Customers with our pipetting line keep asking for a way to dry finished microplates on the line, without carrying them off to a cabinet. I'd like a bench-top vacuum dryer that takes one plate from the line's gripper, dries it in a closed chamber and gives it back, with nobody standing there. We'd build about 25 a year. Parts and labour should stay near €4,500 a unit, and there is no money for tooling.

Plates are ANSI/SLAS, 127.76 x 85.48 x 14.35 mm, and you should allow 0.5 kg. The gripper comes straight down and lets go with the plate's underside 270 mm above the bench. It holds the two short ends, and its fingers reach up to 10 mm below the underside. From plate down to chamber shut I can give you 15 seconds. While drying, hold 400 mbar absolute or less and carry off at least 100 mg of water a minute. Once the chamber is shut, only filtered air may get in.

The free spot is 550 mm long, 300 wide and 500 high, tubes included, and the unit has to stay under 20 kg so it can be lifted into place. The line gives you 5 bar air in two 6 mm tubes, 24 V at a round jack with 10 W to spend, and RS-232 on a nine-way D-sub. For anything that must keep time with the gripper there is a second nine-way connector with step and direction signals and its own 24 V, 1 A. At an emergency stop the line cuts all of that, air included. The plate must not drop when that happens, and the chamber has to vent by itself.

The designer's answer:

**A plate that cannot be put straight into a nest**

The fingers decide the first thing. They hold the short ends and reach 10 mm below the plate, so the plate can't be set into a close-fitting pocket. It has to land on something that stands well inside its outline. I choose four posts, 10 x 15 mm, on a pattern of 37 x 72 mm, with rubber tops at 270 mm. The housing below them ends at 257.5 mm, which leaves 12.5 mm for the fingers.

From there the plate must go into a chamber. A fork-shaped tray can slide in under a plate that the posts hold up, and take it over when they sink. Its two gaps are 20 mm wide, so a post has 2.5 mm on each side. The nest has 0.3 mm of play a side and a sloped lead-in.

How high should the chamber stand? A low one, with its nest near 270 mm, would need hardly any lift. But a flap over its mouth would then strike the waiting plate: the lower edge sweeps 78 mm round a hinge that lies less than 50 mm from the plate. Left open, the flap would stand in the gripper's way. So the chamber goes on top at 330 mm, the control box hangs below it, and the lift gets 100 mm of stroke. Fully up, the posts stand 13 mm over the nest's floor and 9 mm over the tray.

**The lift**

The plate must not drop when air and power go, which counts against an air cylinder. The line also offers step and direction signals. I take a NEMA 17 stepper and a Tr8 x 2 screw. The lead angle is about 5 degrees, just under the 6 of greased bronze on steel. The load turns the screw with only 10 N x 2 mm / 2π = 3 N·mm, and the motor's detent torque, about 20 N·mm, holds that without a brake. At 0.9 A I count on 0.15 N·m: 2π x 0.15 N·m / 2 mm x 0.25 efficiency = 118 N. Carriage, posts and plate weigh about 10 N. At 30 mm/s the screw turns at 900 rpm.

With the motor in line under the screw, motor and coupling would raise this carriage by about 60 mm, and with it the rods' ends from 170 mm to about 230 mm above the tower's foot, past its 219.5 mm top. So the motor stands beside the screw and drives it by a short toothed belt, and the carriage is a U around the motor. The middle of the posts stands 33.5 mm to one side of the two 8 mm rods, hence 45 mm long ball bushings.

**The room and its vacuum**

Ten watts buys no pump and no heater, so a vacuum ejector runs on the line's air. I design for 330 mbar. A filtered 0.8 mm nozzle lets in about 5 L/min of room air, which at that pressure is 5 x 1013/330 = 15 L/min. Saturated at 15 °C, each litre carries 13 mg, so the ceiling is near 200 mg a minute, less the 5 x 8.7 = 43 mg that room air brings in at 20 °C and 50% humidity. Evaporation cools the plate, so the real figure has to be measured.

The chamber is milled from one block of 6061 aluminium. A casting needs a pattern, and plates screwed together have seams that leak. In stainless steel, chamber and lid would grow from about 3.4 to 10 kg and take the unit over 20 kg. The lid sees 34,900 mm² x 0.068 N/mm² = 2.4 kN. It is 5 mm thick at the rim and 10 mm over the room. Across the 138 mm span that gives about 10 MPa and 0.06 mm of sag.

The tray's drive could sit behind the chamber with its rod through the wall. With 197 mm of cylinder behind a shortened chamber, the unit comes to about 554 mm, and the rod needs a vacuum seal. I lay the cylinder in the chamber floor. A 16 mm bore gives 201 mm² x 0.5 N/mm² = 100 N out and 90 N in. One 12 mm ball rail carries the tray on a long carriage. The plate stands 111.5 mm ahead of the carriage's middle and 54 mm to its side, so 5 N gives 0.56 and 0.27 N·m, which is little for that size. The rod joins the tray through a fork with 0.5 mm of side float, so rail and cylinder don't fight.

**A flap that the vacuum closes**

The mouth is 138 x 38 mm. Vacuum presses on it with 138 x 38 x 0.068 = 357 N, far more than a small actuator can. So the actuator only lays soft foam on a raised bead, and the vacuum does the rest until two metal stops touch. The 3 mm foam is then 2 mm thick on the bead and 2.5 mm beside it. The flap hangs on pins in acetal blocks and can tilt, so it lands flat.

Opening needs about 0.2 kg x 9.81 x 0.052 m = 0.10 N·m. A size 10 rack-and-pinion actuator gives 0.3 N·m at 5 bar. Put directly on the hinge, its 42 mm body would cut 2.5 mm into the lid, since the axis is only 18.5 mm up. It would also reach about 42 mm forward, while the plate's edge is 31 mm away, in the gripper's path. So it stands behind the hinge and drives it one to one by a belt on 20-tooth pulleys. The pulleys' pitch radius is 6.4 mm, so full torque pulls 47 N. Stop bolts in the actuator end both strokes, which keeps stall load off the belt once the flap is fully open or drawn shut. Four turned guides keep the belt from jumping teeth.

**Made for 25 a year**

The price and the missing tooling money settle the processes. The frame is sawn slot profile with bought gussets. Chamber, lid, tray, hinge and brackets are milled, which needs no moulds or patterns. The tower covers are laser-cut, folded and deburred all round before painting, since their square edges could cut a hand. Gaskets are cut from sheet, and the polycarbonate box is bought with its cut-outs. Cylinder, rail, actuator, valves, stepper and fittings come from catalogues.

Two closed-centre 5/3 valves drive flap and tray, so both stop where they are when current fails. The vacuum valve is a 3/2 type that vents the chamber when off. The box's load is 210 mA for that valve, 45 for three small coils, 60 for the pressure switch and 35 for the electronics, 350 mA in all. I allow 400 mA with the inputs, which is 9.6 W. The power lead has a larger plug than the rest, a JST VH of 3.96 mm pitch. A two-way plug like those of the coils and switches would also fit their sockets, past the fuse, and a mistake there could start a fire.

Seven bulkheads pass the air through one side of the box. The drive tubes climb the near upright through combs and throttles. The switch leads run down a slot in the far upright. Some spare supply tube lies coiled behind the tower.

**Putting it together**

The tower is built and closed first, while nothing stands behind it. The uprights come next, set from the posts by a jig. Then come the filled chamber on its dowels, the lid, the hinge and the flap, whose arms are clamped with the flap seated. Box, vacuum line and outer tubes follow. To change the flap belt, the hinge shaft slides out sideways. For the lift belt, the covers and the deck's four side screws come off.

**Against the brief**

- Size: met within 550 x 300 x 500 mm. 458 mm long, about 480 with the loose spare tube; 222 mm wide over hard parts and about 266 over the bowed tubes; 447 mm high.
- Mass: met at the 16.8 kg I carry as the design mass, under the 20 allowed. The parts add up to about 14.6 kg, still to be weighed.
- Handover at 270 mm with room for the fingers: met. There are 12.5 mm below the plate, so the fingers clear the housing by 2.5 mm. Reversed, the same steps give the plate back.
- Standard plate and 0.5 kg: met. A seated plate passes the mouth with 4.6 mm above it, and one left on the nest's rim with 0.65 mm. The lift has 118 N for its 10 N.
- 15 s: to be tested. Flap 1.5, lift 3.3, tray 1, lift 3.3, tray 1, flap 1.5 makes 11.6 s. That leaves 3.4 s for the gripper to get clear before the flap swings out over the plate, and it depends on the throttles.
- 400 mbar and 100 mg a minute: to be tested, after working out the ejector's suction at 330 mbar and how the 4 W of heat this takes reaches the plate.
- Filtered air: not met yet. Nozzle and vent both have sintered filters, but leakage at the gaskets and from the cylinder inside the chamber passes neither. The air supply to flap and tray needs a fine filter, whose pressure drop may slow both. No gasket is perfectly tight, so I must ask you how much room air may seep in there, and then prove it with a leak test.
- 10 W: not shown. The sum above gives 9.6 W, but the inputs are a guess and 5% more voltage takes it past 10 W. The vacuum valve needs a lower holding current.
- Second connector, 24 V 1 A: met. The lift motor takes 0.15 N·m x 94 rad/s = 14 W, plus 1 W in its windings, of 24 W.
- Emergency stop: met. Screw and detent hold the lift, the closed-centre valves stop flap and tray, and the vacuum valve opens to its vent when off.
- Cost: not costed. Parts and hours must be priced before release. Profile, milled plate, folded sheet and catalogue parts serve it, and nothing needs a mould.

Some weak spots stay open. The foam's squeeze of 17 to 33% needs a leak test. The rod washers overlap their fork by only 1 mm a side, and by 0.5 mm on one side when the float is used up, so they must be wider. The hinge's bearing seats are bored in two set-ups and need a tolerance on their alignment. One jack-screw nut has little room for a spanner and should become a captive one.

**Leaking air: still open**

The model that follows has no fine filter in the air supply to flap and tray yet. Its fineness and size have to be worked out, so that both still keep their times. Until that and the seepage are settled, release is held up, because the plates would get unfiltered air.

design.py (build123d, millimetres) builds the pieces and their assembly, and ends with product, the parts list, where each made piece names the folder of its shop programs. Part 1 of 5:

FILE: design.py
"""Vacuum dryer for microplates: a four-post lift, a fork tray on an air cylinder, and a belt-driven chamber flap."""
import math

from build123d import *


PX, NX, PY, NY, UP, DOWN = (Vector(v) for v in ((1, 0, 0), (-1, 0, 0), (0, 1, 0), (0, -1, 0), (0, 0, 1), (0, 0, -1)))
ORIGIN = Vector(0, 0, 0)
CUT = Mode.SUBTRACT

# Threads: ISO metric coarse, and ISO 228 pipe threads
G18, G14 = 9.73, 13.16
PITCH = {2.5: 0.45, 3: 0.5, 4: 0.7, 5: 0.8, 6: 1, 8: 1.25, G18: 0.907, G14: 1.337}
TAP_DRILL = {2.5: 2.05, 3: 2.5, 4: 3.3, 5: 4.2, 6: 5, 8: 6.8, G18: 8.8}
CLEARANCE = {2.5: 2.9, 3: 3.4, 4: 4.5, 5: 5.5, 6: 6.6}
COUNTERBORE, M4_SINK = {3: 6.5, 4: 8}, 4.5
CAP_HEAD = {2.5: (4.5, 2), 3: (5.5, 2.5), 4: (7, 3), 6: (10, 5)}  # ISO 4762: head, key
BUTTON_HEAD = {3: (5.7, 2), 4: (7.6, 2.5), 6: (10.5, 4)}  # ISO 7380: head, key
SUNK_HEAD = 2.24  # ISO 10642: head over thread
LEAD_IN = 0.3
BEARING_GRIP, BOND_GAP, PLUG_GRIP = 0.01, 0.02, 0.08  # M7 seats; room for retaining compound; plastic caps
DOWEL_GRIP, DOWEL_PLAY, REAM_STOCK = 0.01, 0.03, 0.2  # a dowel is pressed into one piece and slides into the other

# Frame: 30 mm profiles with 8 mm slots
PROFILE, PROFILE_R, CORE = 30, 2, 7.3
HALF = PROFILE / 2
SLOT = [(4.1, 0), (4.1, 2.2), (8.25, 2.2), (8.25, 5), (4.25, 9)]  # half width, depth
SLOT_NUT = [(3.95, 0.6), (3.95, 2.2), (7.8, 2.2), (7.8, 4.8), (5.4, 7.2)]
SLOT_COVER = [(4.1, 0), (4.1, 2.2), (4.5, 2.3), (3.9, 3.4), (3.4, 3.4), (3.4, 0.9)]
UPRIGHT_VOID = [(4.5, 12.8), (4.5, 9), (7, 6.5)]
RAIL_Y, RAIL_FRONT, RAIL_L, UPRIGHT_H = 62, -217, 372, 300
RAIL_REAR, FRAME_Y = RAIL_FRONT + RAIL_L, RAIL_Y + HALF
CHAMBER_DOWEL, CHAMBER_DOWEL_L, CHAMBER_DOWEL_OUT = 8, 20, 7  # in the front core of each upright
GUSSET, GUSSET_W, GUSSET_T, GUSSET_TOE, GUSSET_WALL = 26, 28, 4, 5.5, 2.5
ANCHORS = [(-84, -1), (127.5, -1), (127.5, 1)]  # x, side
COVER_L = {"front": 34, "rear": 98, "leg": 125, "top": 65, "short": 52, "long": 158, "lead": 113}
BASE_X, BASE_L, BASE_W, BASE_T, BASE_SCREW_X = -154, 126, 180, 8, 55.5
BASE_SPARE_TAPS, BASE_SPARE_HOLES = [(45, -67), (45, 53)], [(48, -46), (48, 35)]

# Lift tower: x from its middle, z from its foot
TOWER = Vector(-163, 0, PROFILE + BASE_T)
TOWER_L, TOWER_W, TOWER_H, SIDE_T = 78, 127, 219.5, 8  # length and width inside the covers and sides
SIDE_STEP, SIDE_STEP_H, SIDE_SCREW_X, SIDE_SINK = 1.5, 5, 33, 3.5
WINDOW_L, WINDOW_H, WINDOW_WEB, SIDE_DSUB_Z, REAR_DSUB_Z = 34, 15.5, 2, 24, 27
SHEET, BEND_R, FRONT_FLANGE, REAR_FLANGE, RELIEF, RELIEF_DEEP = 1, 1, 18, 7, 1.2, 3.5
COVER_SCREW_Y, COVER_SCREW_Z = (TOWER_W + SIDE_T) / 2, (11, 109, 209)
FLOOR_T, DECK_Z, DECK_T = 10, 140, 8
FLOOR_SCREWS = [(x, y) for x in (-10, 22) for y in (-55, 55)]
TOWER_DOWEL, TOWER_DOWEL_L, TOWER_DOWELS = 4, 16, [(6, -55), (6, 55)]
POST_X, POST_PITCH, POST_Y, POST_A, POST_B, POST_R, POST_L, POST_CAP_T = 5.5, 37, 36, 10, 15, 1, 193, 4
POSTS = [(POST_X + i * POST_PITCH / 2, j * POST_Y) for i in (-1, 1) for j in (-1, 1)]
LIFT_STROKE, SCREW_X, ROD_Y, ROD_D, SCREW_D, SCREW_LEAD = 100, -28, 48, 8, 8, 2
BUFFER_T, BUFFER_D, BUSH_D, BUSH_L, BUSH_LIP, BUSH_BOSS = 3, 15, 15, 45, 1, 22  # long LM8LUU bushings
BUSH_Z = FLOOR_T + BUFFER_T + BUSH_LIP
DECK_BOSS_D, DECK_BOSS_H = 20, BUSH_Z + BUSH_L + LIFT_STROKE + BUFFER_T - DECK_Z
ROD_L = DECK_Z + DECK_T + DECK_BOSS_H
CARRIAGE_T, CARRIAGE_BOSS_H, POST_SEAT = 10, 14, 2
CARRIAGE_OUTLINE = [(-38, 59), (-17, 59), (-17, 47), (30, 47), (30, 25), (-20.5, 25)]  # one half
CARRIAGE_Z = FLOOR_T + BUFFER_T + CARRIAGE_BOSS_H
NUT_D, NUT_FLANGE_L, NUT_FLANGE_W, NUT_FLANGE_T, NUT_SCREW_Y = 10.2, 22, 10.5, 3.5, 8
MOTOR, MOTOR_L, MOTOR_HOLES, MOTOR_PILOT, MOTOR_SHAFT_L = 42, 40, 31, 22, 20  # NEMA 17
LIFT_BELT_SPAN, STOOL_H, STOOL_T, STOOL_W, STOOL_GAP, STOOL_SCREW_Y, STOOL_SINK = 30, 21, 5, 64, 22.4, 26.5, 15
MOTOR_X = SCREW_X + LIFT_BELT_SPAN
STOOL_NOTCH, STOOL_NOTCH_W = 7, 20  # room for the wires behind the tower's plug
SCREW_BEARING, SCREW_BEARING_Z = (5, 8.5, 16, 5), 2  # 625: bore, inner ring, outside, width
SCREW_RETAINER_Y, SCREW_STUD = 10.3, 4.5  # the upper bearing is the fixed one
HOME_X, HOME_Y, HOME_HOLES, HOME_EAR_T, FLAG_W, FLAG_H, FLAG_L, VANE_W, FLAG_SCREW = 0, -36, 19, 3, 15, 11, 13, 6, (8.5, 3.5)
LEAD_WELL, LEAD_TURN = (10, 19), 6  # the home switch's leads turn round in the floor

# Belts of 2 mm pitch (2GT), 6 wide, on pulleys of 20 teeth
PULLEY_TEETH, PULLEY_D, PULLEY_FLANGE, PULLEY_HUB, PULLEY_HUB_L, PULLEY_L, PULLEY_BORE = 20, 12.22, 15, 11, 5, 13, 5.03
BELT_W, BELT_T, BELT_PITCH = 6, 0.65, 2
BELT_MID = (PULLEY_HUB_L + PULLEY_L) / 2
LIFT_PULLEY_Z = 24.5  # the hubs' upper ends
JOURNAL_D = 4.98  # the ends of the lead screw slide into their bearings
SHAFT_D, SHAFT_FLAT, SPACER_D, SPACER_BORE, SPACER_L = 5, 2, 7, 5.1, 4.4

# Chamber: z from its underside
CHAMBER_Z = PROFILE + UPRIGHT_H
CHAMBER_FRONT, CHAMBER_REAR, CHAMBER_Y, CHAMBER_H, KINK_X, TAIL_Y, TAIL_R = -88, 238, 78, 54, 74, 8, 5
ROOM_Y, ROOM_FLOOR, TROUGH_FLOOR, ROOM_R = 69, 15, 8, 8.5
ROOM_FRONT, BED_FLOOR, BED_X, BED_W = -77, 4, (8, 227), 21  # the cylinder lies in a bed in the trough
ROOM = [(ROOM_FRONT, -ROOM_Y), (160, -ROOM_Y), (160, -40), (228, -40), (228, 2), (72, ROOM_Y), (ROOM_FRONT, ROOM_Y)]
TROUGH = [(ROOM_FRONT, -40), (228, -40), (228, 2), (150, 35.5), (55, 35.5), (55, 4), (ROOM_FRONT, 4)]
MOUTH_TOP, MOUTH_DEEP, MOUTH_R = 46, 20, 4.5  # even a plate that stands on the nest's rim passes
BEAD_W, BEAD_H = 1.2, 0.5  # the sealing bead round the mouth
AIR_PORTS, LEAD_PORTS, VACUUM_PORT = [(91, 29), (120, 29)], [(69.5, 7), (129, 7)], (-36.5, 20)
PURGE_PORT, PURGE_BORE, PURGE_L = (65, 52), 0.8, 8
LID_T, LID_EDGE, LID_GASKET_T, LID_GAP, LID_PITCH, LID_SCREW_Y, LID_SCREW_X = 5, 0.6, 1.5, 1.2, 52.5, 73.5, (-81, 231.5)
SPIGOT_H, SPIGOT_PLAY = 5, 0.5
TAIL_SCREW_Y = 5.5
LID_SCREWS = ([(LID_SCREW_X[0], s * LID_SCREW_Y) for s in (-1, 1)]
              + [(LID_SCREW_X[1] - k * LID_PITCH, -LID_SCREW_Y) for k in range(6)]
              + [(LID_SCREW_X[1] - k * LID_PITCH, TAIL_SCREW_Y + (LID_SCREW_Y - TAIL_SCREW_Y) * min(k / 3, 1)) for k in range(6)]
              + [(LID_SCREW_X[1], (TAIL_SCREW_Y - LID_SCREW_Y) / 2)])
BAR_SCREWS, BAR_SINK = [(LID_SCREW_X[0], s * LID_SCREW_Y / 3) for s in (-1, 1)], 1  # they tie the bar over the mouth to the lid, under the hinge base
LID_Z = CHAMBER_Z + CHAMBER_H + LID_GAP
LID_TOP = LID_Z + LID_T

# Tray slide
TRAY_STROKE = 150
PLATE_L, PLATE_W, PLATE_H, WELL_PITCH = 127.76, 85.48, 14.35, 9  # ANSI/SLAS 1 to 4 microplate
GUIDE_X, GUIDE_Y, GUIDE_L, GUIDE_W, GUIDE_H, GUIDE_PITCH, GUIDE_SINK = 40, -54, 220, 12, 8, 25, 4.5  # MGN12 rail
GUIDE_HOLES = [k * GUIDE_PITCH for k in range(-4, 5)]
GUIDE_Z, GUIDE_PLAY, GUIDE_SEAT_R = 13, 0.05, 5.5  # the groove that lines the rail up
RUNNER_X, RUNNER_L, RUNNER_W, RUNNER_H, RUNNER_HOLES, RUNNER_THREAD = 111.5, 45.4, 27, 13, 20, 3.5  # MGN12H, from the nest's middle
TRAY_STEP = 2  # the tray hangs so far under the top of its runner
TRAY = Vector(TOWER.X + POST_X + TRAY_STROKE, 0, CHAMBER_Z + GUIDE_Z + RUNNER_H - TRAY_STEP)
TRAY_T, FORK_GAP, FORK_END = 7, 20, 29
NEST_DEEP, NEST_PLAY, NEST_R = 4, 0.3, 1.6  # takes the sharpest corner of ANSI/SLAS 1
NEST_LEAD, NEST_SLOPE = 3.5, 30  # depth, and degrees from upright: it gathers a plate from 2.3 aside
TRAY_OUTLINE = [(-46.5, -67.5), (128, -67.5), (128, -40.5), (80, -40.5), (56, -20), (56, 67.5), (-46.5, 67.5)]
CYLINDER = Vector(25, -22, CHAMBER_Z + BED_FLOOR + 10)  # its front face
CYL_BORE, CYL_TUBE, CYL_COVER, CYL_FRONT, CYL_REAR, CYL_NOSE, CYL_ROD_OUT = 16, 17.4, 18.3, 15, 9.5, 10, 28
CYL_L = TRAY_STROKE + 47
CYL_PORTS, CYL_SWITCHES = (8, CYL_L - 5), (27, CYL_L - 22)
FOOT_L, FOOT_W, FOOT_H, FOOT_WALL, FOOT_EAR, FOOT_SCREW = 18, 35, 15, 4, 4, (-7.5, 14)
FOOT_BELLY = [(3.5, -3), (8.5, 0, 5.5)]  # one half, under the bore
FOOT_DOWEL, FOOT_DOWEL_L, FOOT_DOWEL_X = 3, 8, -14
ROD_BLOCK_X, ROD_BLOCK_T, ROD_BLOCK_Y, ROD_BLOCK_H, ROD_BLOCK_SCREWS = 2, 8, (-5.5, 22), 15, (10, 18)
ROD_FLOAT, ROD_END_PLAY, ROD_WASHER = 0.5, 0.2, (5.3, 10, 1)  # the floating joint, with ISO 7089 M5 washers
ROD_FORK_T = SPACER_L - ROD_END_PLAY
ROD_JOINT = Vector(ROD_BLOCK_X + (ROD_BLOCK_T - ROD_FORK_T) / 2, CYLINDER.Y, CYLINDER.Z)

# Flap and its drive: x and z from the hinge axis
HINGE_BASE_T, HINGE_HIGH, HINGE_BASE_X, HINGE_BASE_Y = 8, 18.5, (-8.5, 65.5), 54.5
HINGE = Vector(-84, 0, LID_TOP + HINGE_HIGH)
LUG_T, LUG_REACH, LUG_R, LUG_LEDGE, RETAINER = 5, 8, 3, 1, (5, -6.9)
LUG_BORE = 11.5  # inside the shoulder of the bearing seat
HINGE_BEARING = (5, 7.6, 13, 4)  # 695: bore, inner ring, outside, width
HINGE_SHAFT_D, HINGE_FLAT_L = 4.98, 12  # it slides out of its bearings when the belt is changed
WASHER = (2.7, 6, 0.5)  # ISO 7089, M2.5
BASE_SLOTS, BASE_SLOT_TRAVEL, BASE_SLOT_SINK = [(x, s * 49) for x in (16, 35.5) for s in (-1, 1)] + [(11, 21)], 4, 4
BELT_WELL, BELT_WELL_DEEP, HUB_WELL_DEEP = ((-2, 22), (-8, 13)), 3.5, 2
ARM_Y, ARM_T, ARM_W, ARM_OUT, ARM_TOP, ARM_UNDER, HUB_X, FLAP_DROP, PIVOT_D = 41, 10, 6, 22, 5.5, 6.5, 10, 52, 3.1
PIVOT_X, ARM_PIN_HOLE = ARM_W / 2 - ARM_OUT, (-16.5, -3)
CAP_H, CAP_GAP, CAP_SCREW_X, CAP_SINK, CAP_R = 7.5, 0.4, 5.5, 3.5, (1, 2)
BLOCK_T, BLOCK_W, BLOCK_Z, BLOCK_WEB, BLOCK_PLAY, BLOCK_R = 12, 22, (-9, 17), 4.9, 0.2, 3
BLOCK_SCREW_Z = (-4, 10)  # in the web, under the arm
FLAP_TILT = (-2, 4.3)  # until the block's web meets the arm, above the pin and below it
PIN_D, PIN_L, PIN_HEAD, PIN_GRIP = 2.98, 24, (5, 1), BLOCK_W + 0.1
E_CLIP = (2.3, 6, 0.6)  # DIN 6799: groove, outside, thickness
FLAP_W, FLAP_H, FLAP_T, FLAP_R, FLAP_GASKET_T, FLAP_GAP = 154, 51, 4, 2, 3, 2.5
FLAP_STOP_L, FLAP_STOP_W, FLAP_BOSS_W, FLAP_BOSS_H, FOAM_PLAY = 120, 2, 8, 6, 0.3
FLAP = Vector(CHAMBER_FRONT - FLAP_GAP, 0, HINGE.Z - FLAP_DROP)  # middle of its inner face
FLAP_SWING, FLAP_BELT_SPAN, BELT_SLOPE = 90, 47, 22
BELT_TAKE_UP = 2  # length of the bracket's slots
ACT_L, ACT_H, ACT_T, ACT_COVER, ACT_SCREW_X, ACT_BOSS, ACT_SHAFT_L = 52, 42, 17, 8.5, 14.5, 12, 18
ACTUATOR = HINGE + PX.rotate(Axis.Y, -BELT_SLOPE) * FLAP_BELT_SPAN + NY * 11  # on the shaft, at the mounting face
RACK_Z, RACK_D, RACK_L, RACK_MODULE, PINION_TEETH, RACK_SEAL_X = 8.5, 10, 40, 0.5, 18, 17
RACK_SEAL = (7, 1.8)  # O-ring: bore, cord
RACK_RATIO = math.pi * RACK_MODULE * PINION_TEETH / 360
RACK_STROKE = RACK_RATIO * FLAP_SWING
ACT_GROOVES, ACT_SINK, ACT_COVER_SINK = (-11.5, -5.5), 5.2, 3
ACT_COVER_SCREWS = [(y, s * z) for y, z in ((-2.5, 3), (2.5 - ACT_T, 15)) for s in (-1, 1)]
BRACKET_W, BRACKET_T, BRACKET_TOP, BRACKET_R, BRACKET_FOOT, BRACKET_FOOT_T, BRACKET_SCREW = 39, 5, 13, 16, 25, 3, (12, 21.5)
KEEPER_T, KEEPER_W, KEEPER_U, KEEPER_GAP, KEEPER_SCREWS = 3, 29, (-14, 48), 15, [(-10.5, -1), (-9.5, -10.5)]
KEEPER_GUIDES = [(u, v) for u in (0.5, 44) for v in (-10.7, 10.7)]
BELT_GUIDE_D, BELT_GUIDE_NECK, BELT_GUIDE_NECK_L, BELT_GUIDE_L, BELT_GUIDE_BORE = 7, 5.5, 6.2, 11.5, 2.6
TIE_MOUNTS = [(15, -64, 20), (23, 54, 10)]  # x, y, turn

# Control box: y and z from its middle
BACK_T, BACK_NOTCH_Y, BACK_NOTCH_DEEP, BACK_SCREW_Z = 8, 52, 25, 55
BOX = Vector(PROFILE + BACK_T, 0, 176.5)
BOX_SIZE, BOX_R, BOX_WALL, BOX_BASE_H, BOX_RIM_H, BOX_HOOD_H, BOX_SCREW, BOX_PILLAR = 175, 4, 3, 49, 26, 74, 79, 72
HOOD_FOOT, HOOD_END = (86.8, 72), (80.5, 66.5)  # half size, and where the corner notch begins
BOX_CORNERS = [(i * BOX_SCREW, j * BOX_SCREW) for i in (-1, 1) for j in (-1, 1)]
BOX_SIDE, BOX_SINK, BOX_BAND = BOX_SIZE / 2 - 0.5, 6, 3.5
VENT_X, VENT_THREAD = 31, 20  # in the underside
PORT_COLUMNS, PORT_ROWS = (16.5, 35), [-55.5 + 20 * k for k in range(4)]
BULKHEADS = {"P1": (0, 0, 6), "A1": (0, 1, 4), "A2": (0, 2, 4), "P2": (1, 0, 6), "B1": (1, 1, 4), "B2": (1, 2, 4), "B3": (1, 3, 6)}  # column, row, tube
BULKHEAD = {4: (12, 14), 6: (14, 17)}  # tube: thread, across flats
TUBE_BORE = {4: 2.5, 6: 4}
BULKHEAD_OUT, BULKHEAD_IN, COLLAR_L, FITTING_L, ELBOW_H, ELBOW_L, TUBE_GRIP = 7, 22, 3.5, 13.5, 9.5, 18, 10
BOX_GLANDS, BIG_GLAND, JACK, BOX_DSUB = [(40, 59.5), (40, 26)], (33.5, -51.5), (25.5, 60.5), (25.5, 43.5)  # x, z
DSUB_PITCH, DSUB_FLANGE, DSUB_REAR, DSUB_CUTOUT, DSUB_DEEP = 25, (30.8, 12.5), (19.3, 10.7), (20.5, 11.4), 10.6  # IEC 60807-3, shell size E
DSUB_FEMALE, DSUB_MALE_INSIDE, DSUB_MALE = (16.3, 7.9), (16.9, 8.4), (17.9, 9.4)
BOSS_H, PANEL_W, PANEL_H, PANEL_T = 5, 128, 164, 3
PANEL_SCREWS = [(i * 50, j * 70) for i in (-1, 1) for j in (-1, 1)]
PANEL_X = BOX_WALL + BOSS_H + PANEL_T  # its front face
MANIFOLD_Y, MANIFOLD_W, MANIFOLD_L, MANIFOLD_H = 24, 50, 58, 41
MANIFOLD_SCREWS = [(i * 17, j * 10) for i in (-1, 1) for j in (-1, 1)]
PILLAR_L, PILLAR_THREAD = 40, 8  # the manifold stands high, so that each tube reaches its bulkhead in an S of R23 or more
STATIONS, VALVE_PITCH, VALVE_SCREWS, VALVE_H, VALVE_PORT = (-20, 0, 20), 7, [(-20.5, -4), (20.5, 4)], 20, 3.3
VALVE_WAYS = {port: k * VALVE_PITCH for k, port in enumerate(("EB", "B", "P", "A", "EA"), -2)}
GALLERY_Z, PROCESS_Z, COIL_SOCKET_X = 34, 15.5, 46

# Boards, with JST XH sockets: name: ways, x, y, turn
BOARD_T, STANDOFF_L, SOCKET_PITCH, SOCKET_H = 1.6, 8, 2.5, 9.8
POWER_SOCKET, POWER_PITCH, POWER_SOCKET_H = (28, -13), 3.96, 16  # JST VH: its plug enters none of the XH headers
CONTROLLER_SIZE, CONTROLLER_Z = (128, 52), 54
CONTROLLER_HOLES = [(x, y) for x in (-60, 0, 60) for y in (-22, 22)]
CONTROLLER_SOCKETS = {name: (2, -52 + 10 * k, -13, 0) for k, name in enumerate(
    ("flap valve A", "tray valve A", "ejector valve", "flap shut", "flap open", "tray out", "tray in", "vacuum valve"))}
CONTROLLER_SOCKETS |= {"pressure": (3, 39.5, -13, 0), "serial": (4, 52, -13, 0)}  # the serial plug is too wide for the box's 24 V sockets
CONTROLLER_SOCKETS |= {f"{axis} valve B": (2, CONTROLLER_SOCKETS[f"{axis} valve A"][1], 7.5, 0) for axis in ("flap", "tray")}
LIFT_BOARD_SIZE, LIFT_BOARD_X = (50, 46), 12
LIFT_BOARD_HOLES = [(x, y) for x in (-21, 21) for y in (-19, 19)]
LIFT_SOCKETS = {"host": (6, 19, 0, 90), "motor": (4, 4, -17, 0), "home": (3, 4, 18, 0)}

# Tube combs and throttles on the near upright
COMB_L, COMB_W, COMB_H, COMB_PITCH, COMB_AXIS, COMB_SEAT, COMB_ROWS = 58, 8.5, 9, 5.8, 6, 4, (164, 254.5)
TUBE_X, TUBE_Y = [k * COMB_PITCH for k in (-3.5, -1.5, 1.5, 3.5)], -FRAME_Y - COMB_AXIS
THROTTLE_Z, THROTTLE_L, THROTTLE_BOSS = 209.5, 40, 7

# Vacuum valve, line and pressure switch
VALVE_PLATE_L, VALVE_PLATE_Z, VALVE_PLATE_T, VALVE_PLATE_SCREW_Z, VALVE_FIXINGS, VALVE_FIXING_Z = 52, (-28, 14), 6, -20, (-18, 6), 8
VACUUM_VALVE = Vector(0, -RAIL_Y + HALF + VALVE_PLATE_T + 12, 281)  # on the axis of its ports
VACUUM_VALVE_X, VACUUM_VALVE_R = (-25, 14), 12
BANJO_MID, UNION_L, TEE_Z, TEE_UP, TEE_DOWN = 7, 22, 198, 31, 25
EJECTOR_H, EJECTOR_X = 16, (-16, 26)
CLAMP_Z, CLAMP_L, CLAMP_W, CLAMP_T, CLAMP_BORE_Y, CLAMP_SLIT, CLAMP_SCREW_X, CLAMP_SEAT, CLAMP_SINK = 166, 57, 41, 12, 22, 3, -23.5, 8, 9
SOCKET_D, SOCKET_L = 17, 22
SENSOR = Vector(0, FRAME_Y + CLAMP_BORE_Y, 179)  # its sealing face
SENSOR_D, SENSOR_BODY_H, SENSOR_H, SENSOR_PLUG_X, SENSOR_PLUG_Z = 38.5, 43, 93, -38, 66


# Features

def facing(point, way=UP, x=None):
    """The plane through point that looks along way."""
    return Plane(origin=point, z_dir=way, x_dir=x if x is not None else PY if abs(Vector(way).X) > 0.9 else PX)


def at(point, way=UP, x=None):
    return facing(point, way, x).location


def block(xs, ys, zs, r=0, along=Axis.Z, mode=Mode.ADD):
    """A box between limits, its edges along one axis rounded."""
    with BuildPart() as box:
        with Locations(Vector(*(sum(v) / 2 for v in (xs, ys, zs)))):
            Box(*(abs(b - a) for a, b in (xs, ys, zs)))
        if r:
            fillet(box.edges().filter_by(along), r)
    add(box.part, mode=mode)


def about(size, middle=0):
    return middle - size / 2, middle + size / 2


def boss(points, way, d, length, mode=Mode.ADD):
    with Locations(*[Plane(origin=p, z_dir=way).location for p in points]):
        Cylinder(d / 2, length, align=(Align.CENTER, Align.CENTER, Align.MIN), mode=mode)


def drill(points, way, d, depth):
    boss(points, way, d, depth, CUT)


def cone(points, way, mouth, d):
    """A 90 degree countersink from mouth down to d."""
    with Locations(*[Plane(origin=p, z_dir=way).location for p in points]):
        Cone(mouth / 2, d / 2, (mouth - d) / 2, align=(Align.CENTER, Align.CENTER, Align.MIN), mode=CUT)


def tap(points, way, d, depth):
    """A blind thread, with two pitches of tap drill below it."""
    drill(points, way, d, depth)
    drill(points, way, TAP_DRILL[d], depth + 2 * PITCH[d])


def counterbore(points, way, screw, depth, sink):
    drill(points, way, CLEARANCE[screw], depth)
    drill(points, way, COUNTERBORE[screw], sink)


def countersink(points, way, screw, depth):
    drill(points, way, CLEARANCE[screw], depth)
    cone(points, way, SUNK_HEAD * screw, screw)


def seat(points, way, d, depth):
    """A fitting bore with its lead-in."""
    drill(points, way, d, depth)
    cone(points, way, d + 2 * LEAD_IN, d - 1)


def dowel_hole(points, way, d, depth):
    """A blind reamed hole, with its drill running on below."""
    seat(points, way, d, depth)
    drill(points, way, round(d - REAM_STOCK, 1), depth + 1)


def knurl(plane, d, length, count):
    with BuildSketch(plane) as flutes:
        with PolarLocations(d / 2, count):
            Rectangle(0.5, 0.5, rotation=45)
    extrude(flutes.sketch, length, dir=plane.z_dir, mode=CUT)


def hexagon(point, way, flats, length, mode=Mode.ADD, x=None):
    with BuildSketch(facing(point, way, x)) as section:
        RegularPolygon(flats / 2, 6, major_radius=False)
    extrude(section.sketch, length, dir=way, mode=mode)


def turned(profile, place=Location(), mode=Mode.ADD):
    """A solid of revolution about z from (diameter, z) corners."""
    with BuildPart() as body:
        with BuildSketch(Plane.XZ):
            add(outline([(d / 2, z) for d, z in profile]))
        revolve(axis=Axis.Z)
    add(place * body.part, mode=mode)


def outline(corners, r=0):
    """A flat face from (x, y) corners of radius r, or (x, y, radius) corners."""
    points = [c[:2] for c in corners]
    if sum(a[0] * b[1] - b[0] * a[1] for a, b in zip(points, points[1:] + points[:1])) < 0:
        points.reverse()
    with BuildSketch() as shape:
        Polygon(*points, align=None)
        for x, y, radius in ((*c, r)[:3] for c in corners):
            if radius:
                fillet(shape.vertices().sort_by_distance((x, y, 0))[0], radius)
    return shape.sketch


def both_sides(half):
    """A slot section from its (half width, depth) corners; the profile's face is y = 0."""
    return outline([(w, -d) for w, d in half] + [(-w, -d) for w, d in reversed(half)])


def d_shape(width, height, r=2.4, slope=10):
    """The D of a D-sub; width is measured over its rounded corners."""
    half, lean = width / 2 - r + r / math.tan(math.radians(45 - slope / 2)), height * math.tan(math.radians(slope))
    return outline([(-half, height / 2), (lean - half, -height / 2), (half - lean, -height / 2), (half, height / 2)], r)


# Standard parts

def make_cap_screw(d, length):
    head, key = CAP_HEAD[d]
    with BuildPart() as p:
        turned([(0, -length), (0.8 * d, -length), (d, 0.1 * d - length), (d, 0), (head, 0), (head, 0.9 * d), (head - 0.2 * d, d), (0, d)])
        hexagon((0, 0, d), DOWN, key, 0.55 * d, CUT)
    return p.part


def make_button_screw(d, length):
    head, key = BUTTON_HEAD[d]
    high = 0.55 * d
    with BuildPart() as p:
        with BuildSketch(Plane.XZ):
            with BuildLine():
                rim, crown = (head / 2, 0.08 * d), (0.6 * key, high)
                Polyline(crown, (0, high), (0, -length), (0.4 * d, -length), (d / 2, 0.1 * d - length), (d / 2, 0), (head / 2, 0), rim)
                RadiusArc(crown, rim, 0.6 * head)
            make_face()
        revolve(axis=Axis.Z)
        hexagon((0, 0, high), DOWN, key, 0.33 * d, CUT)
    return p.part


def make_sunk_screw(d, length):
    head = SUNK_HEAD * d
    with BuildPart() as p:
        turned([(0, -length), (0.8 * d, -length), (d, 0.1 * d - length), (d, (d - head) / 2), (head, 0), (0, 0)])
        hexagon(ORIGIN, DOWN, BUTTON_HEAD[d][1], 0.44 * d, CUT)
    return p.part


def make_set_screw(d, length):
    with BuildPart() as p:
        turned([(0, -length), (0.76 * d, -length), (d, 0.12 * d - length), (d, 0), (0, 0)])
        hexagon(ORIGIN, DOWN, d / 2, 0.4 * d, CUT)
    return p.part


def make_tapping_screw():
    with BuildPart() as p:
        turned([(0, -9.5), (0.6, -9.5), (2.9, -7.2), (2.9, 0), (5.5, 0), (5.5, 1.4), (3.6, 2.4), (0, 2.4)])
        block(about(3), about(0.6), (1.1, 2.4), mode=CUT)
        block(about(0.6), about(3), (1.1, 2.4), mode=CUT)
    return p.part


def make_nut(d, flats, high):
    edge = min(0.05 * flats, high / 4)
    with BuildPart() as p:
        hexagon(ORIGIN, UP, flats, high)
        turned([(d, 0), (0.98 * flats, 0), (1.17 * flats, edge), (1.17 * flats, high - edge), (0.98 * flats, high), (d, high)], mode=Mode.INTERSECT)
    return p.part


def make_ring(bore, outside, high):
    with BuildPart() as p:
        with BuildSketch():
            Circle(outside / 2)
            Circle(bore / 2, mode=CUT)
        extrude(amount=high)
    return p.part


def make_dowel(d, length):
    with BuildPart() as p:
        boss([ORIGIN], UP, d, length)
        chamfer(p.edges().filter_by(GeomType.CIRCLE), d / 10)
    return p.part


def make_e_clip():
    """Open toward +x."""
    groove, outside, thickness = E_CLIP
    with BuildPart() as p:
        with BuildSketch():
            Circle(outside / 2)
            Circle(groove / 2, mode=CUT)
            Rectangle(outside, 0.85 * groove, align=(Align.MIN, Align.CENTER), mode=CUT)
        extrude(amount=thickness)
    return p.part


def raceway(d, width):
    return [(d, width / 2 + 0.7), (d - 0.6, width / 2 + 0.3), (d - 0.6, width / 2 - 0.3), (d, width / 2 - 0.7)]


def make_inner_ring(bore, inner, outside, width):
    with BuildPart() as p:
        turned([(bore, 0), (bore, width), (inner, width), *raceway(inner, width), (inner, 0)])
    return p.part


def make_outer_ring(bore, inner, outside, width):
    """With its balls and both shields."""
    land, gap = outside - 2, inner + 0.06
    with BuildPart() as p:
        turned([(gap, 0.3), (land, 0.3), (land, 0), (outside, 0), (outside, width), (land, width), (land, width - 0.3), (gap, width - 0.3), *raceway(gap, width)])
    return p.part


def make_standoff(length, flats, stud, d=3):
    """A male and female pillar; the short one is a D-sub's jack screw."""
    with BuildPart() as p:
        hexagon(ORIGIN, UP, flats, length, x=PY)
        boss([ORIGIN], DOWN, d, stud)
        drill([(0, 0, length)], DOWN, d, min(length - 1.5, PILLAR_THREAD))
    return p.part


def make_pulley():
    rim = (PULLEY_L - PULLEY_HUB_L - BELT_W - 0.5) / 2
    low, high = PULLEY_HUB_L + rim, PULLEY_L - rim
    with BuildPart() as p:
        turned([(PULLEY_BORE, 0), (PULLEY_HUB, 0), (PULLEY_HUB, PULLEY_HUB_L), (PULLEY_FLANGE, PULLEY_HUB_L), (PULLEY_FLANGE, low), (PULLEY_D, low),
                (PULLEY_D, high), (PULLEY_FLANGE, high), (PULLEY_FLANGE, PULLEY_L), (PULLEY_BORE + 1, PULLEY_L), (PULLEY_BORE, PULLEY_L - 0.5)])
        with BuildSketch(Plane.XY.offset(low)):
            with PolarLocations(PULLEY_D / 2 - 0.15, PULLEY_TEETH):
                Circle(0.6)
        extrude(amount=high - low, mode=CUT)
        drill([(0, 0, PULLEY_HUB_L / 2)], PX, 3, PULLEY_HUB)
    return p.part


def make_belt(span):
    """Round two pulleys, at the origin and at x = span; the teeth in mesh are left off."""
    with BuildPart() as p:
        with BuildSketch():
            with Locations((span / 2, 0)):
                SlotCenterToCenter(span, PULLEY_D + 2 * BELT_T)
                SlotCenterToCenter(span, PULLEY_D, mode=CUT)
                with GridLocations(BELT_PITCH, PULLEY_D - 0.4, int(span / BELT_PITCH) - 3, 2):
                    Circle(0.55)
        extrude(amount=BELT_W / 2, both=True)
    return p.part


def dsub_flange():
    block(*map(about, DSUB_FLANGE), (-1, 0), 1.5)
    drill([(s * DSUB_PITCH / 2, 0, 0) for s in (-1, 1)], DOWN, 3.1, 1)


def make_dsub(socket):
    """Nine ways, with solder cups; the flange's front is z = 0."""
    contacts = [(2.77 * (k - (n - 1) / 2), y, 6) for n, y in ((5, 1.42), (4, -1.42)) for k in range(n)]
    with BuildPart() as p:
        dsub_flange()
        extrude(d_shape(*(DSUB_FEMALE if socket else DSUB_MALE)), 6)
        extrude(d_shape(*DSUB_REAR), -5)
        boss([(x, y, 0) for x, y, z in contacts], DOWN, 1.6, DSUB_DEEP)
        if socket:
            drill(contacts, DOWN, 1.1, 5)
        else:
            extrude(Plane.XY.offset(0.3) * d_shape(*DSUB_MALE_INSIDE), 6, mode=CUT)
            boss(contacts, DOWN, 1, 6)
            for x in (-4, 0, 4):  # the dimples that earth the shell
                block(about(1.2, x), about(0.4, DSUB_MALE[1] / 2), (2, 5), mode=CUT)
    return p.part


def make_dsub_blank():
    """It closes a cut-out that has no connector."""
    with BuildPart() as p:
        dsub_flange()
        extrude(d_shape(*DSUB_MALE), 3.5)
        fillet(p.edges().group_by(Axis.Z)[-1], 0.6)
        extrude(Plane.XY.offset(-1) * d_shape(*DSUB_FEMALE), 3.7, mode=CUT)
    return p.part


def make_gland(thread, flats, high, bore, stud):
    with BuildPart() as p:
        turned([(0, -stud), (thread, -stud), (thread, 0.35 * high), (0.95 * flats, 0.35 * high), (0.95 * flats, 0.85 * high), (0.85 * flats, 0.95 * high), (0.65 * flats, high), (0, high)])
        hexagon(ORIGIN, UP, flats, 0.22 * high, x=PY)
        hexagon((0, 0, 0.35 * high), UP, flats, 0.42 * high, x=PY)
        drill([(0, 0, high)], DOWN, bore, high + stud)
    return p.part


def make_box_vent():
    """It lets the valves' exhaust out; with a supply tube off, the box stays under 0.1 bar."""
    with BuildPart() as p:
        boss([ORIGIN], DOWN, VENT_THREAD, 9)
        hexagon(ORIGIN, UP, 24, 4)
        drill([(0, 0, 4)], DOWN, 16, 13)
        for x in (-4.5, 0, 4.5):
            block(about(1, x), about(17), (2, 4))
    return p.part


def make_power_jack():
    with BuildPart() as p:
        turned([(0, -13), (6.5, -13), (6.5, -8), (8, -8), (8, 0), (10, 0), (10, 2), (5.7, 2), (5.7, -7), (2, -7), (2, 1), (0, 1)])
    return p.part


def make_board_socket(ways):
    """A keyed JST XH header with its plug."""
    length = (ways - 1) * SOCKET_PITCH
    with BuildPart() as p:
        block(about(length + 4.9), (-3.4, 2.35), (0, 7))
        block(about(length + 3.2), (-2.5, 1.6), (7, SOCKET_H))
        block(about(length), (1.6, 2.35), (3, 7), mode=CUT)
        boss([(k * SOCKET_PITCH - length / 2, 0, 0) for k in range(ways)], DOWN, 0.7, 3.4)
    return p.part


def make_power_socket():
    """A two-way JST VH header with its plug."""
    with BuildPart() as p:
        block(about(7.9), about(8.5), (0, 3))
        block(about(7.8), about(7), (3, POWER_SOCKET_H))
        boss([(s * POWER_PITCH / 2, 0, 0) for s in (-1, 1)], DOWN, 1.2, 3.4)
    return p.part


# Frame

def rail_section():
    with BuildSketch() as section:
        RectangleRounded(PROFILE, PROFILE, PROFILE_R)
        Circle(CORE / 2, mode=CUT)
        with Locations(*[Rot(0, 0, turn) * Pos(0, HALF) for turn in (0, 90, 180, 270)]):
            add(both_sides(SLOT), mode=CUT)
    return section.sketch


def upright_section():
    void = UPRIGHT_VOID + [(x, -y) for x, y in reversed(UPRIGHT_VOID)]
    with BuildSketch() as section:
        RectangleRounded(2 * PROFILE, PROFILE, PROFILE_R)
        with GridLocations(PROFILE, 0, 2, 1):
            Circle(CORE / 2, mode=CUT)
        with Locations(*[Pos(s * HALF, 0) * Rot(0, 0, turn) * Pos(0, HALF) for s in (-1, 1) for turn in (0, 180, -90 * s)]):
            add(both_sides(SLOT), mode=CUT)
        add(outline(void + [(-x, y) for x, y in reversed(void)]), mode=CUT)
    return section.sketch


def make_floor_rail():
    with BuildPart() as p:
        extrude(rail_section(), RAIL_L)
    return p.part


def make_upright():
    with BuildPart() as p:
        extrude(upright_section(), UPRIGHT_H)
        dowel_hole([(-HALF, 0, UPRIGHT_H)], DOWN, CHAMBER_DOWEL - DOWEL_GRIP, CHAMBER_DOWEL_L - CHAMBER_DOWEL_OUT)
    return p.part


def make_slot_nut(thread):
    """z = 0 is the profile's face, and the slot runs along x."""
    with BuildPart() as p:
        extrude(Plane.YZ * both_sides(SLOT_NUT), 5, both=True)
        drill([ORIGIN], DOWN, thread, 9)
    return p.part


def make_slot_cover(length):
    with BuildPart() as p:
        extrude(Plane.YZ * both_sides(SLOT_COVER), length)
    return p.part


def make_end_cap():
    """The three barbs of its peg are 0.3 larger than the core as sold, and are drawn pressed in."""
    barbs = [corner for z in (-2, -4, -6) for corner in ((CORE - 1, z), (CORE + PLUG_GRIP, z), (CORE + PLUG_GRIP, z - 1))]
    with BuildPart() as p:
        block(about(PROFILE), about(PROFILE), (0, 3), PROFILE_R)
        fillet(p.edges().group_by(Axis.Z)[-1], 1.2)
        turned([(0, 0), (CORE - 1, 0), *barbs, (CORE - 1, -8), (0, -8)])
    return p.part


def make_gusset(ribbed=True):
    """Legs along x and z. Without ribs, and with a long hole in the foot, it is the anchor angle."""
    inside = GUSSET_W - 2 * GUSSET_WALL
    with BuildPart() as p:
        extrude(Plane.XZ * outline([(0, 0), (GUSSET, 0), (GUSSET, GUSSET_TOE, 1), (GUSSET_TOE, GUSSET, 1), (0, GUSSET)]), GUSSET_W / 2, both=True)
        block((GUSSET_T, 2 * GUSSET), about(inside), (GUSSET_T, 2 * GUSSET), 1.5, Axis.Y, CUT)
        drill([(0, 0, HALF)], PX, CLEARANCE[6], GUSSET_T)
        if ribbed:
            drill([(HALF, 0, 0)], UP, CLEARANCE[6], GUSSET_T)
            with BuildSketch(Plane.XZ.offset(GUSSET_W / 2), Plane.XZ.offset(-GUSSET_W / 2)):
                with Locations(Rot(0, 0, 45)):
                    with GridLocations(0, 4.6, 1, 5):
                        SlotOverall(35, 2.6)
            extrude(amount=1, both=True, mode=CUT)
        else:
            block(about(11, HALF + 1), about(7), (0, GUSSET_T), 1, mode=CUT)
    return p.part


def make_gusset_cap():
    skin, inside = 1.5, GUSSET_W - 2 * GUSSET_WALL
    slope = [(GUSSET, 1), (GUSSET, GUSSET_TOE), (GUSSET_TOE, GUSSET), (1, GUSSET)]
    outer = [(1, GUSSET + skin), (GUSSET_TOE + 0.6, GUSSET + skin, 2), (GUSSET + skin, GUSSET_TOE + 0.6, 2), (GUSSET + skin, 1)]
    with BuildPart() as p:
        extrude(Plane.XZ * outline([(22, 10), (10, 22), (9.2, 21.2), (21.2, 9.2)]), (inside + PLUG_GRIP) / 2, both=True)
        block((0, GUSSET), about(inside - 2 * skin), (0, GUSSET), mode=CUT)
        extrude(Plane.XZ * outline(slope + outer), GUSSET_W / 2, both=True)
    return p.part


def make_base_plate():
    with BuildPart() as p:
        with BuildSketch():
            RectangleRounded(BASE_L, BASE_W, 5)
        extrude(amount=BASE_T)
        counterbore([(i * BASE_SCREW_X, j * RAIL_Y, BASE_T) for i in (-1, 1) for j in (-1, 1)], DOWN, 4, BASE_T, M4_SINK)
        drill([(TOWER.X - BASE_X + x, y, 0) for x, y in FLOOR_SCREWS], UP, 4, BASE_T)
        seat([(TOWER.X - BASE_X + x, y, BASE_T) for x, y in TOWER_DOWELS], DOWN, TOWER_DOWEL - DOWEL_GRIP, BASE_T)
        drill([(x, y, 0) for x, y in BASE_SPARE_TAPS], UP, 5, BASE_T)
        drill([(x, y, 0) for x, y in BASE_SPARE_HOLES], UP, CLEARANCE[5], BASE_T)
    return p.part


def make_back_plate():
    with BuildPart() as p:
        with BuildSketch():
            RectangleRounded(BOX_SIZE, BOX_SIZE, BOX_R)
            with GridLocations(0, BOX_SIZE, 1, 2):
                RectangleRounded(2 * BACK_NOTCH_Y, 2 * BACK_NOTCH_DEEP, 8, mode=CUT)
        extrude(amount=BACK_T)
        countersink([(i * RAIL_Y, j * BACK_SCREW_Z, BACK_T) for i in (-1, 1) for j in (-1, 1)], DOWN, 6, BACK_T)
        drill([(x, y, 0) for x, y in BOX_CORNERS], UP, 4, BACK_T)
    return p.part


# Lift tower

def tower_plate(thickness):
    """What floor and deck share: the outline, the way for the lead screw and the threads for the sides."""
    block(about(TOWER_L), about(TOWER_W), (0, thickness))
    for s in (-1, 1):
        tap([(i * SIDE_SCREW_X, s * TOWER_W / 2, thickness / 2) for i in (-1, 1)], NY * s, 3, 7)
    drill([(SCREW_X, 0, 0)], UP, 12, thickness)


def make_tower_floor():
    with BuildPart() as p:
        tower_plate(FLOOR_T)
        seat([(SCREW_X, s * ROD_Y, FLOOR_T) for s in (-1, 1)], DOWN, ROD_D, FLOOR_T)
        seat([(x, y, 0) for x, y in TOWER_DOWELS], UP, TOWER_DOWEL + DOWEL_PLAY, FLOOR_T)
        seat([(SCREW_X, 0, FLOOR_T)], DOWN, SCREW_BEARING[2] - BEARING_GRIP, FLOOR_T - SCREW_BEARING_Z)
        drill([(-TOWER_L / 2, s * ROD_Y, FLOOR_T / 2) for s in (-1, 1)], PX, 3, TOWER_L / 2 + SCREW_X)
        drill([(x, y, 0) for x, y in FLOOR_SCREWS], UP, CLEARANCE[4], FLOOR_T)
        drill([(MOTOR_X, s * STOOL_SCREW_Y, 0) for s in (-1, 1)], UP, 4, FLOOR_T)
        drill([(HOME_X + s * HOME_HOLES / 2, HOME_Y, 0) for s in (-1, 1)], UP, 3, FLOOR_T)
        block(about(LEAD_WELL[0], HOME_X), about(LEAD_WELL[1], HOME_Y - LEAD_TURN), (0, FLOOR_T), 3.2, mode=CUT)
    return p.part


def make_tower_deck():
    """Drawn with its underside up. The bushings rise into two hollow bosses, which hold the ends of the rods."""
    with BuildPart() as p:
        tower_plate(DECK_T)
        for s in (-1, 1):
            block((-TOWER_L / 2, SCREW_X + DECK_BOSS_D / 2), (s * ROD_Y, s * TOWER_W / 2), (-DECK_BOSS_H, 0))
            block((-TOWER_L / 2, SCREW_X), about(DECK_BOSS_D, s * ROD_Y), (-DECK_BOSS_H, 0))
        boss([(SCREW_X, s * ROD_Y, 0) for s in (-1, 1)], DOWN, DECK_BOSS_D, DECK_BOSS_H)
        drill([(SCREW_X, s * ROD_Y, DECK_T) for s in (-1, 1)], DOWN, BUSH_D + 1, DECK_BOSS_H)
        seat([(SCREW_X, s * ROD_Y, DECK_T - DECK_BOSS_H) for s in (-1, 1)], DOWN, ROD_D, DECK_T)
        seat([(SCREW_X, 0, 0)], UP, SCREW_BEARING[2] - BEARING_GRIP, SCREW_BEARING[3])
        drill([(SCREW_X, s * SCREW_RETAINER_Y, 0) for s in (-1, 1)], UP, 2.5, DECK_T)
        with BuildSketch():
            with Locations(*POSTS):
                RectangleRounded(POST_A + 3, POST_B + 3, 3.2)
        extrude(amount=DECK_T, mode=CUT)
        drill([(LIFT_BOARD_X + x, y, 0) for x, y in LIFT_BOARD_HOLES], UP, 3, DECK_T)
    return p.part

def make_tower_side():
    """Drawn lying: y is its height, and the outer face is up."""
    with BuildPart() as p:
        block(about(TOWER_L), (0, TOWER_H), (0, SIDE_T))
        block(about(TOWER_L), (TOWER_H - SIDE_STEP_H, TOWER_H), (SIDE_T - SIDE_STEP, SIDE_T), mode=CUT)
        block(about(WINDOW_L), about(WINDOW_H, SIDE_DSUB_Z), (WINDOW_WEB, SIDE_T), 2.5, mode=CUT)
        extrude(Pos(0, SIDE_DSUB_Z) * d_shape(*DSUB_CUTOUT), WINDOW_WEB, mode=CUT)
        drill([(s * DSUB_PITCH / 2, SIDE_DSUB_Z, 0) for s in (-1, 1)], UP, CLEARANCE[3], WINDOW_WEB)
        counterbore([(s * SIDE_SCREW_X, y, SIDE_T) for s in (-1, 1) for y in (FLOOR_T / 2, DECK_Z + DECK_T / 2)], DOWN, 3, SIDE_T, SIDE_SINK)
        for s in (-1, 1):
            tap([(s * TOWER_L / 2, y, SIDE_T / 2) for y in COVER_SCREW_Z], NX * s, 3, 7)
    return p.part


def cover_blank(reach, socket):
    """A tower cover in the flat, y up from its foot; the tab that folds over the top ends at reach."""
    wide, tab = TOWER_W / 2 + SIDE_T, TOWER_W / 2 - RELIEF
    half = [(wide, 0), (wide, TOWER_H - SIDE_STEP_H), (wide - SIDE_STEP, TOWER_H - SIDE_STEP_H), (wide - SIDE_STEP, TOWER_H), (TOWER_W / 2, TOWER_H),
            (TOWER_W / 2, TOWER_H - RELIEF_DEEP, 0.5), (tab, TOWER_H - RELIEF_DEEP, 0.5), (tab, reach)]
    with BuildSketch() as blank:
        add(outline(half + [(-c[0], *c[1:]) for c in reversed(half)]))
        with Locations(*[(s * COVER_SCREW_Y, z) for s in (-1, 1) for z in COVER_SCREW_Z]):
            Circle(CLEARANCE[3] / 2, mode=CUT)
        if socket:
            with Locations((0, REAR_DSUB_Z)):
                add(d_shape(*DSUB_CUTOUT), mode=CUT)
                with GridLocations(DSUB_PITCH, 0, 2, 1):
                    Circle(CLEARANCE[3] / 2, mode=CUT)
    return blank.sketch


def folded_flange(width, height, reach):
    """A right-angle bend and its flange on a sheet that lies on z = 0: outside at y = height, up to z = reach."""
    start = height - BEND_R - SHEET - 0.5
    section = outline([(start, 0), (height, 0, BEND_R + SHEET), (height, reach), (height - SHEET, reach), (height - SHEET, SHEET, BEND_R), (start, SHEET)])
    extrude(Plane.YZ * section, width / 2, both=True)


def make_tower_cover(flange, socket):
    with BuildPart() as p:
        extrude(cover_blank(TOWER_H - BEND_R - SHEET, socket), SHEET)
        folded_flange(TOWER_W - 2 * RELIEF, TOWER_H, flange)
    return p.part


def make_front_cover():
    return make_tower_cover(FRONT_FLANGE, False)


def make_rear_cover():
    return make_tower_cover(REAR_FLANGE, True)


def make_post():
    with BuildPart() as p:
        with BuildSketch():
            RectangleRounded(POST_A, POST_B, POST_R)
        extrude(amount=POST_L)
        tap([ORIGIN], UP, 4, 12)
    return p.part


def make_post_cap():
    with BuildPart() as p:
        with BuildSketch():
            RectangleRounded(POST_A, POST_B, 2)
        extrude(amount=POST_CAP_T)
    return p.part


def carriage_plan():
    return outline(CARRIAGE_OUTLINE + [(x, -y) for x, y in reversed(CARRIAGE_OUTLINE)], 3.2)


def make_lift_carriage():
    with BuildPart() as p:
        extrude(carriage_plan(), CARRIAGE_T)
        for s in (-1, 1):
            block((CARRIAGE_OUTLINE[0][0], SCREW_X + BUSH_BOSS / 2), about(BUSH_BOSS, s * ROD_Y), (-CARRIAGE_BOSS_H, 0), 3.2)
            block((POSTS[0][0] - POST_A / 2 - 2, TOWER_L / 2), about(POST_B + 0.2, s * POST_Y), (CARRIAGE_T - POST_SEAT, CARRIAGE_T), 3.2, mode=CUT)
        counterbore([(x, y, 0) for x, y in POSTS], UP, 4, CARRIAGE_T, M4_SINK)
        seat([(SCREW_X, s * ROD_Y, CARRIAGE_T) for s in (-1, 1)], DOWN, BUSH_D + BOND_GAP, CARRIAGE_T + CARRIAGE_BOSS_H - BUSH_LIP)
        drill([(SCREW_X, s * ROD_Y, -CARRIAGE_BOSS_H) for s in (-1, 1)], UP, ROD_D + 2, BUSH_LIP)
        block(about(NUT_FLANGE_W + 1, SCREW_X), about(NUT_FLANGE_L + 2), (CARRIAGE_T - NUT_FLANGE_T, CARRIAGE_T), 3.2, mode=CUT)
        drill([(SCREW_X, 0, 0)], UP, NUT_D + 0.1, CARRIAGE_T)
        drill([(SCREW_X, s * NUT_SCREW_Y, 0) for s in (-1, 1)], UP, 3, CARRIAGE_T)
        drill([(HOME_X + FLAG_SCREW[0], HOME_Y + s * FLAG_SCREW[1], 0) for s in (-1, 1)], UP, 3, CARRIAGE_T)
    return p.part


def flag_blank(reach):
    """The home flag in the flat; the middle of the vane stands at y = 0 once it is bent."""
    shoulder = FLAG_L - 2 * FLAG_SCREW[0]
    half = [(FLAG_W / 2, -FLAG_L, 1), (FLAG_W / 2, shoulder, 1), (VANE_W / 2, shoulder, 1), (VANE_W / 2, reach)]
    with BuildSketch() as blank:
        add(outline(half + [(-c[0], *c[1:]) for c in reversed(half)]))
        with Locations(*[(s * FLAG_SCREW[1], -FLAG_SCREW[0]) for s in (-1, 1)]):
            Circle(CLEARANCE[3] / 2, mode=CUT)
    return blank.sketch


def make_home_flag():
    with BuildPart() as p:
        extrude(flag_blank(-SHEET / 2 - BEND_R), SHEET)
        folded_flange(VANE_W, SHEET / 2, FLAG_H)
    return p.part


def make_home_switch():
    with BuildPart() as p:
        block(about(24.5), about(6.3), (0, HOME_EAR_T), 3)
        block(about(12), about(6.3), (HOME_EAR_T, 10.8))
        block(about(3.1), about(6.3), (HOME_EAR_T, 10.8), mode=CUT)
        drill([(s * HOME_HOLES / 2, 0, 0) for s in (-1, 1)], UP, 3.3, HOME_EAR_T)
    return p.part


def stool_plan():
    with BuildSketch() as plan:
        RectangleRounded(MOTOR, STOOL_W, 3)
        with Locations((MOTOR / 2, 0)):
            RectangleRounded(2 * STOOL_NOTCH, STOOL_NOTCH_W, 6.5, mode=CUT)
    return plan.sketch


def make_motor_stool():
    with BuildPart() as p:
        extrude(stool_plan(), STOOL_H)
        for s in (-1, 1):
            block(about(MOTOR), (s * MOTOR / 2, s * STOOL_W / 2), (STOOL_T, STOOL_H), mode=CUT)
        block(about(MOTOR), about(STOOL_GAP), (0, STOOL_H - STOOL_T), mode=CUT)
        seat([(0, 0, STOOL_H)], DOWN, MOTOR_PILOT + 0.1, STOOL_T)
        counterbore([(i * MOTOR_HOLES / 2, j * MOTOR_HOLES / 2, 0) for i in (-1, 1) for j in (-1, 1)], UP, 3, STOOL_H, STOOL_SINK)
        with BuildSketch():
            with GridLocations(0, 2 * STOOL_SCREW_Y, 1, 2):
                SlotCenterToCenter(3, CLEARANCE[4])  # to tension the belt
        extrude(amount=STOOL_T, mode=CUT)
    return p.part


def make_lift_motor():
    """The face is z = 0, and the shaft points down."""
    with BuildPart() as p:
        block(about(MOTOR), about(MOTOR), (0, MOTOR_L))
        chamfer(p.edges().filter_by(Axis.Z), 4)
        boss([ORIGIN], DOWN, MOTOR_PILOT, 2)
        block((MOTOR / 2, MOTOR / 2 + 6), about(12, 8), (MOTOR_L - 10, MOTOR_L - 1))
        drill([(0, 0, -2)], UP, SHAFT_D + 0.06, MOTOR_L)
        drill([(0, 0, 8)], UP, 22.2, MOTOR_L - 16)
        drill([(i * MOTOR_HOLES / 2, j * MOTOR_HOLES / 2, 0) for i in (-1, 1) for j in (-1, 1)], UP, 3, 5)
    return p.part


def make_lift_rotor():
    with BuildPart() as p:
        boss([(0, 0, -MOTOR_SHAFT_L)], UP, SHAFT_D, MOTOR_SHAFT_L + MOTOR_L - 3)
        boss([(0, 0, 8.05)], UP, 22, MOTOR_L - 16.1)
        block((SHAFT_FLAT, SHAFT_D), about(SHAFT_D), (-MOTOR_SHAFT_L, -4), mode=CUT)
    return p.part


def make_lead_screw():
    """Tr8 x 2 with turned ends; z = 0 is the top of the deck. A nut clamps it to the upper bearing, and it floats in the lower one."""
    top = DECK_Z + DECK_T
    end, low, high = SCREW_BEARING_Z - 1 - top, LIFT_PULLEY_Z - top, -SCREW_BEARING[3]
    with BuildPart() as p:
        turned([(0, end), (JOURNAL_D - 2 * LEAD_IN, end), (JOURNAL_D, end + LEAD_IN), (JOURNAL_D, low), (SCREW_D, low), (SCREW_D, high), (JOURNAL_D, high),
                (JOURNAL_D, SCREW_STUD - LEAD_IN), (JOURNAL_D - 2 * LEAD_IN, SCREW_STUD), (0, SCREW_STUD)])
        block((-SHAFT_D, -SHAFT_FLAT), about(SHAFT_D), (low - PULLEY_HUB_L, low), mode=CUT)
    return p.part


def make_lead_nut():
    with BuildPart() as p:
        with BuildSketch():
            SlotOverall(NUT_FLANGE_L, NUT_FLANGE_W, rotation=90)
        extrude(amount=-NUT_FLANGE_T)
        boss([ORIGIN], DOWN, NUT_D, CARRIAGE_T)
        drill([ORIGIN], DOWN, SCREW_D + 0.06, CARRIAGE_T)
        drill([(0, s * NUT_SCREW_Y, 0) for s in (-1, 1)], DOWN, CLEARANCE[3], NUT_FLANGE_T)
    return p.part


def make_guide_rod():
    with BuildPart() as p:  # h6
        boss([ORIGIN], UP, ROD_D - 0.01, ROD_L)
        chamfer(p.edges().filter_by(GeomType.CIRCLE), 0.5)
    return p.part


def make_buffer_ring():
    return make_ring(ROD_D + 0.5, BUFFER_D, BUFFER_T)


def make_spacer():
    return make_ring(SPACER_BORE, SPACER_D, SPACER_L)


def socket_pins(ways, x, y, turn):
    return [Vector(x, y) + PX.rotate(Axis.Z, turn) * (k - (ways - 1) / 2) * SOCKET_PITCH for k in range(ways)]
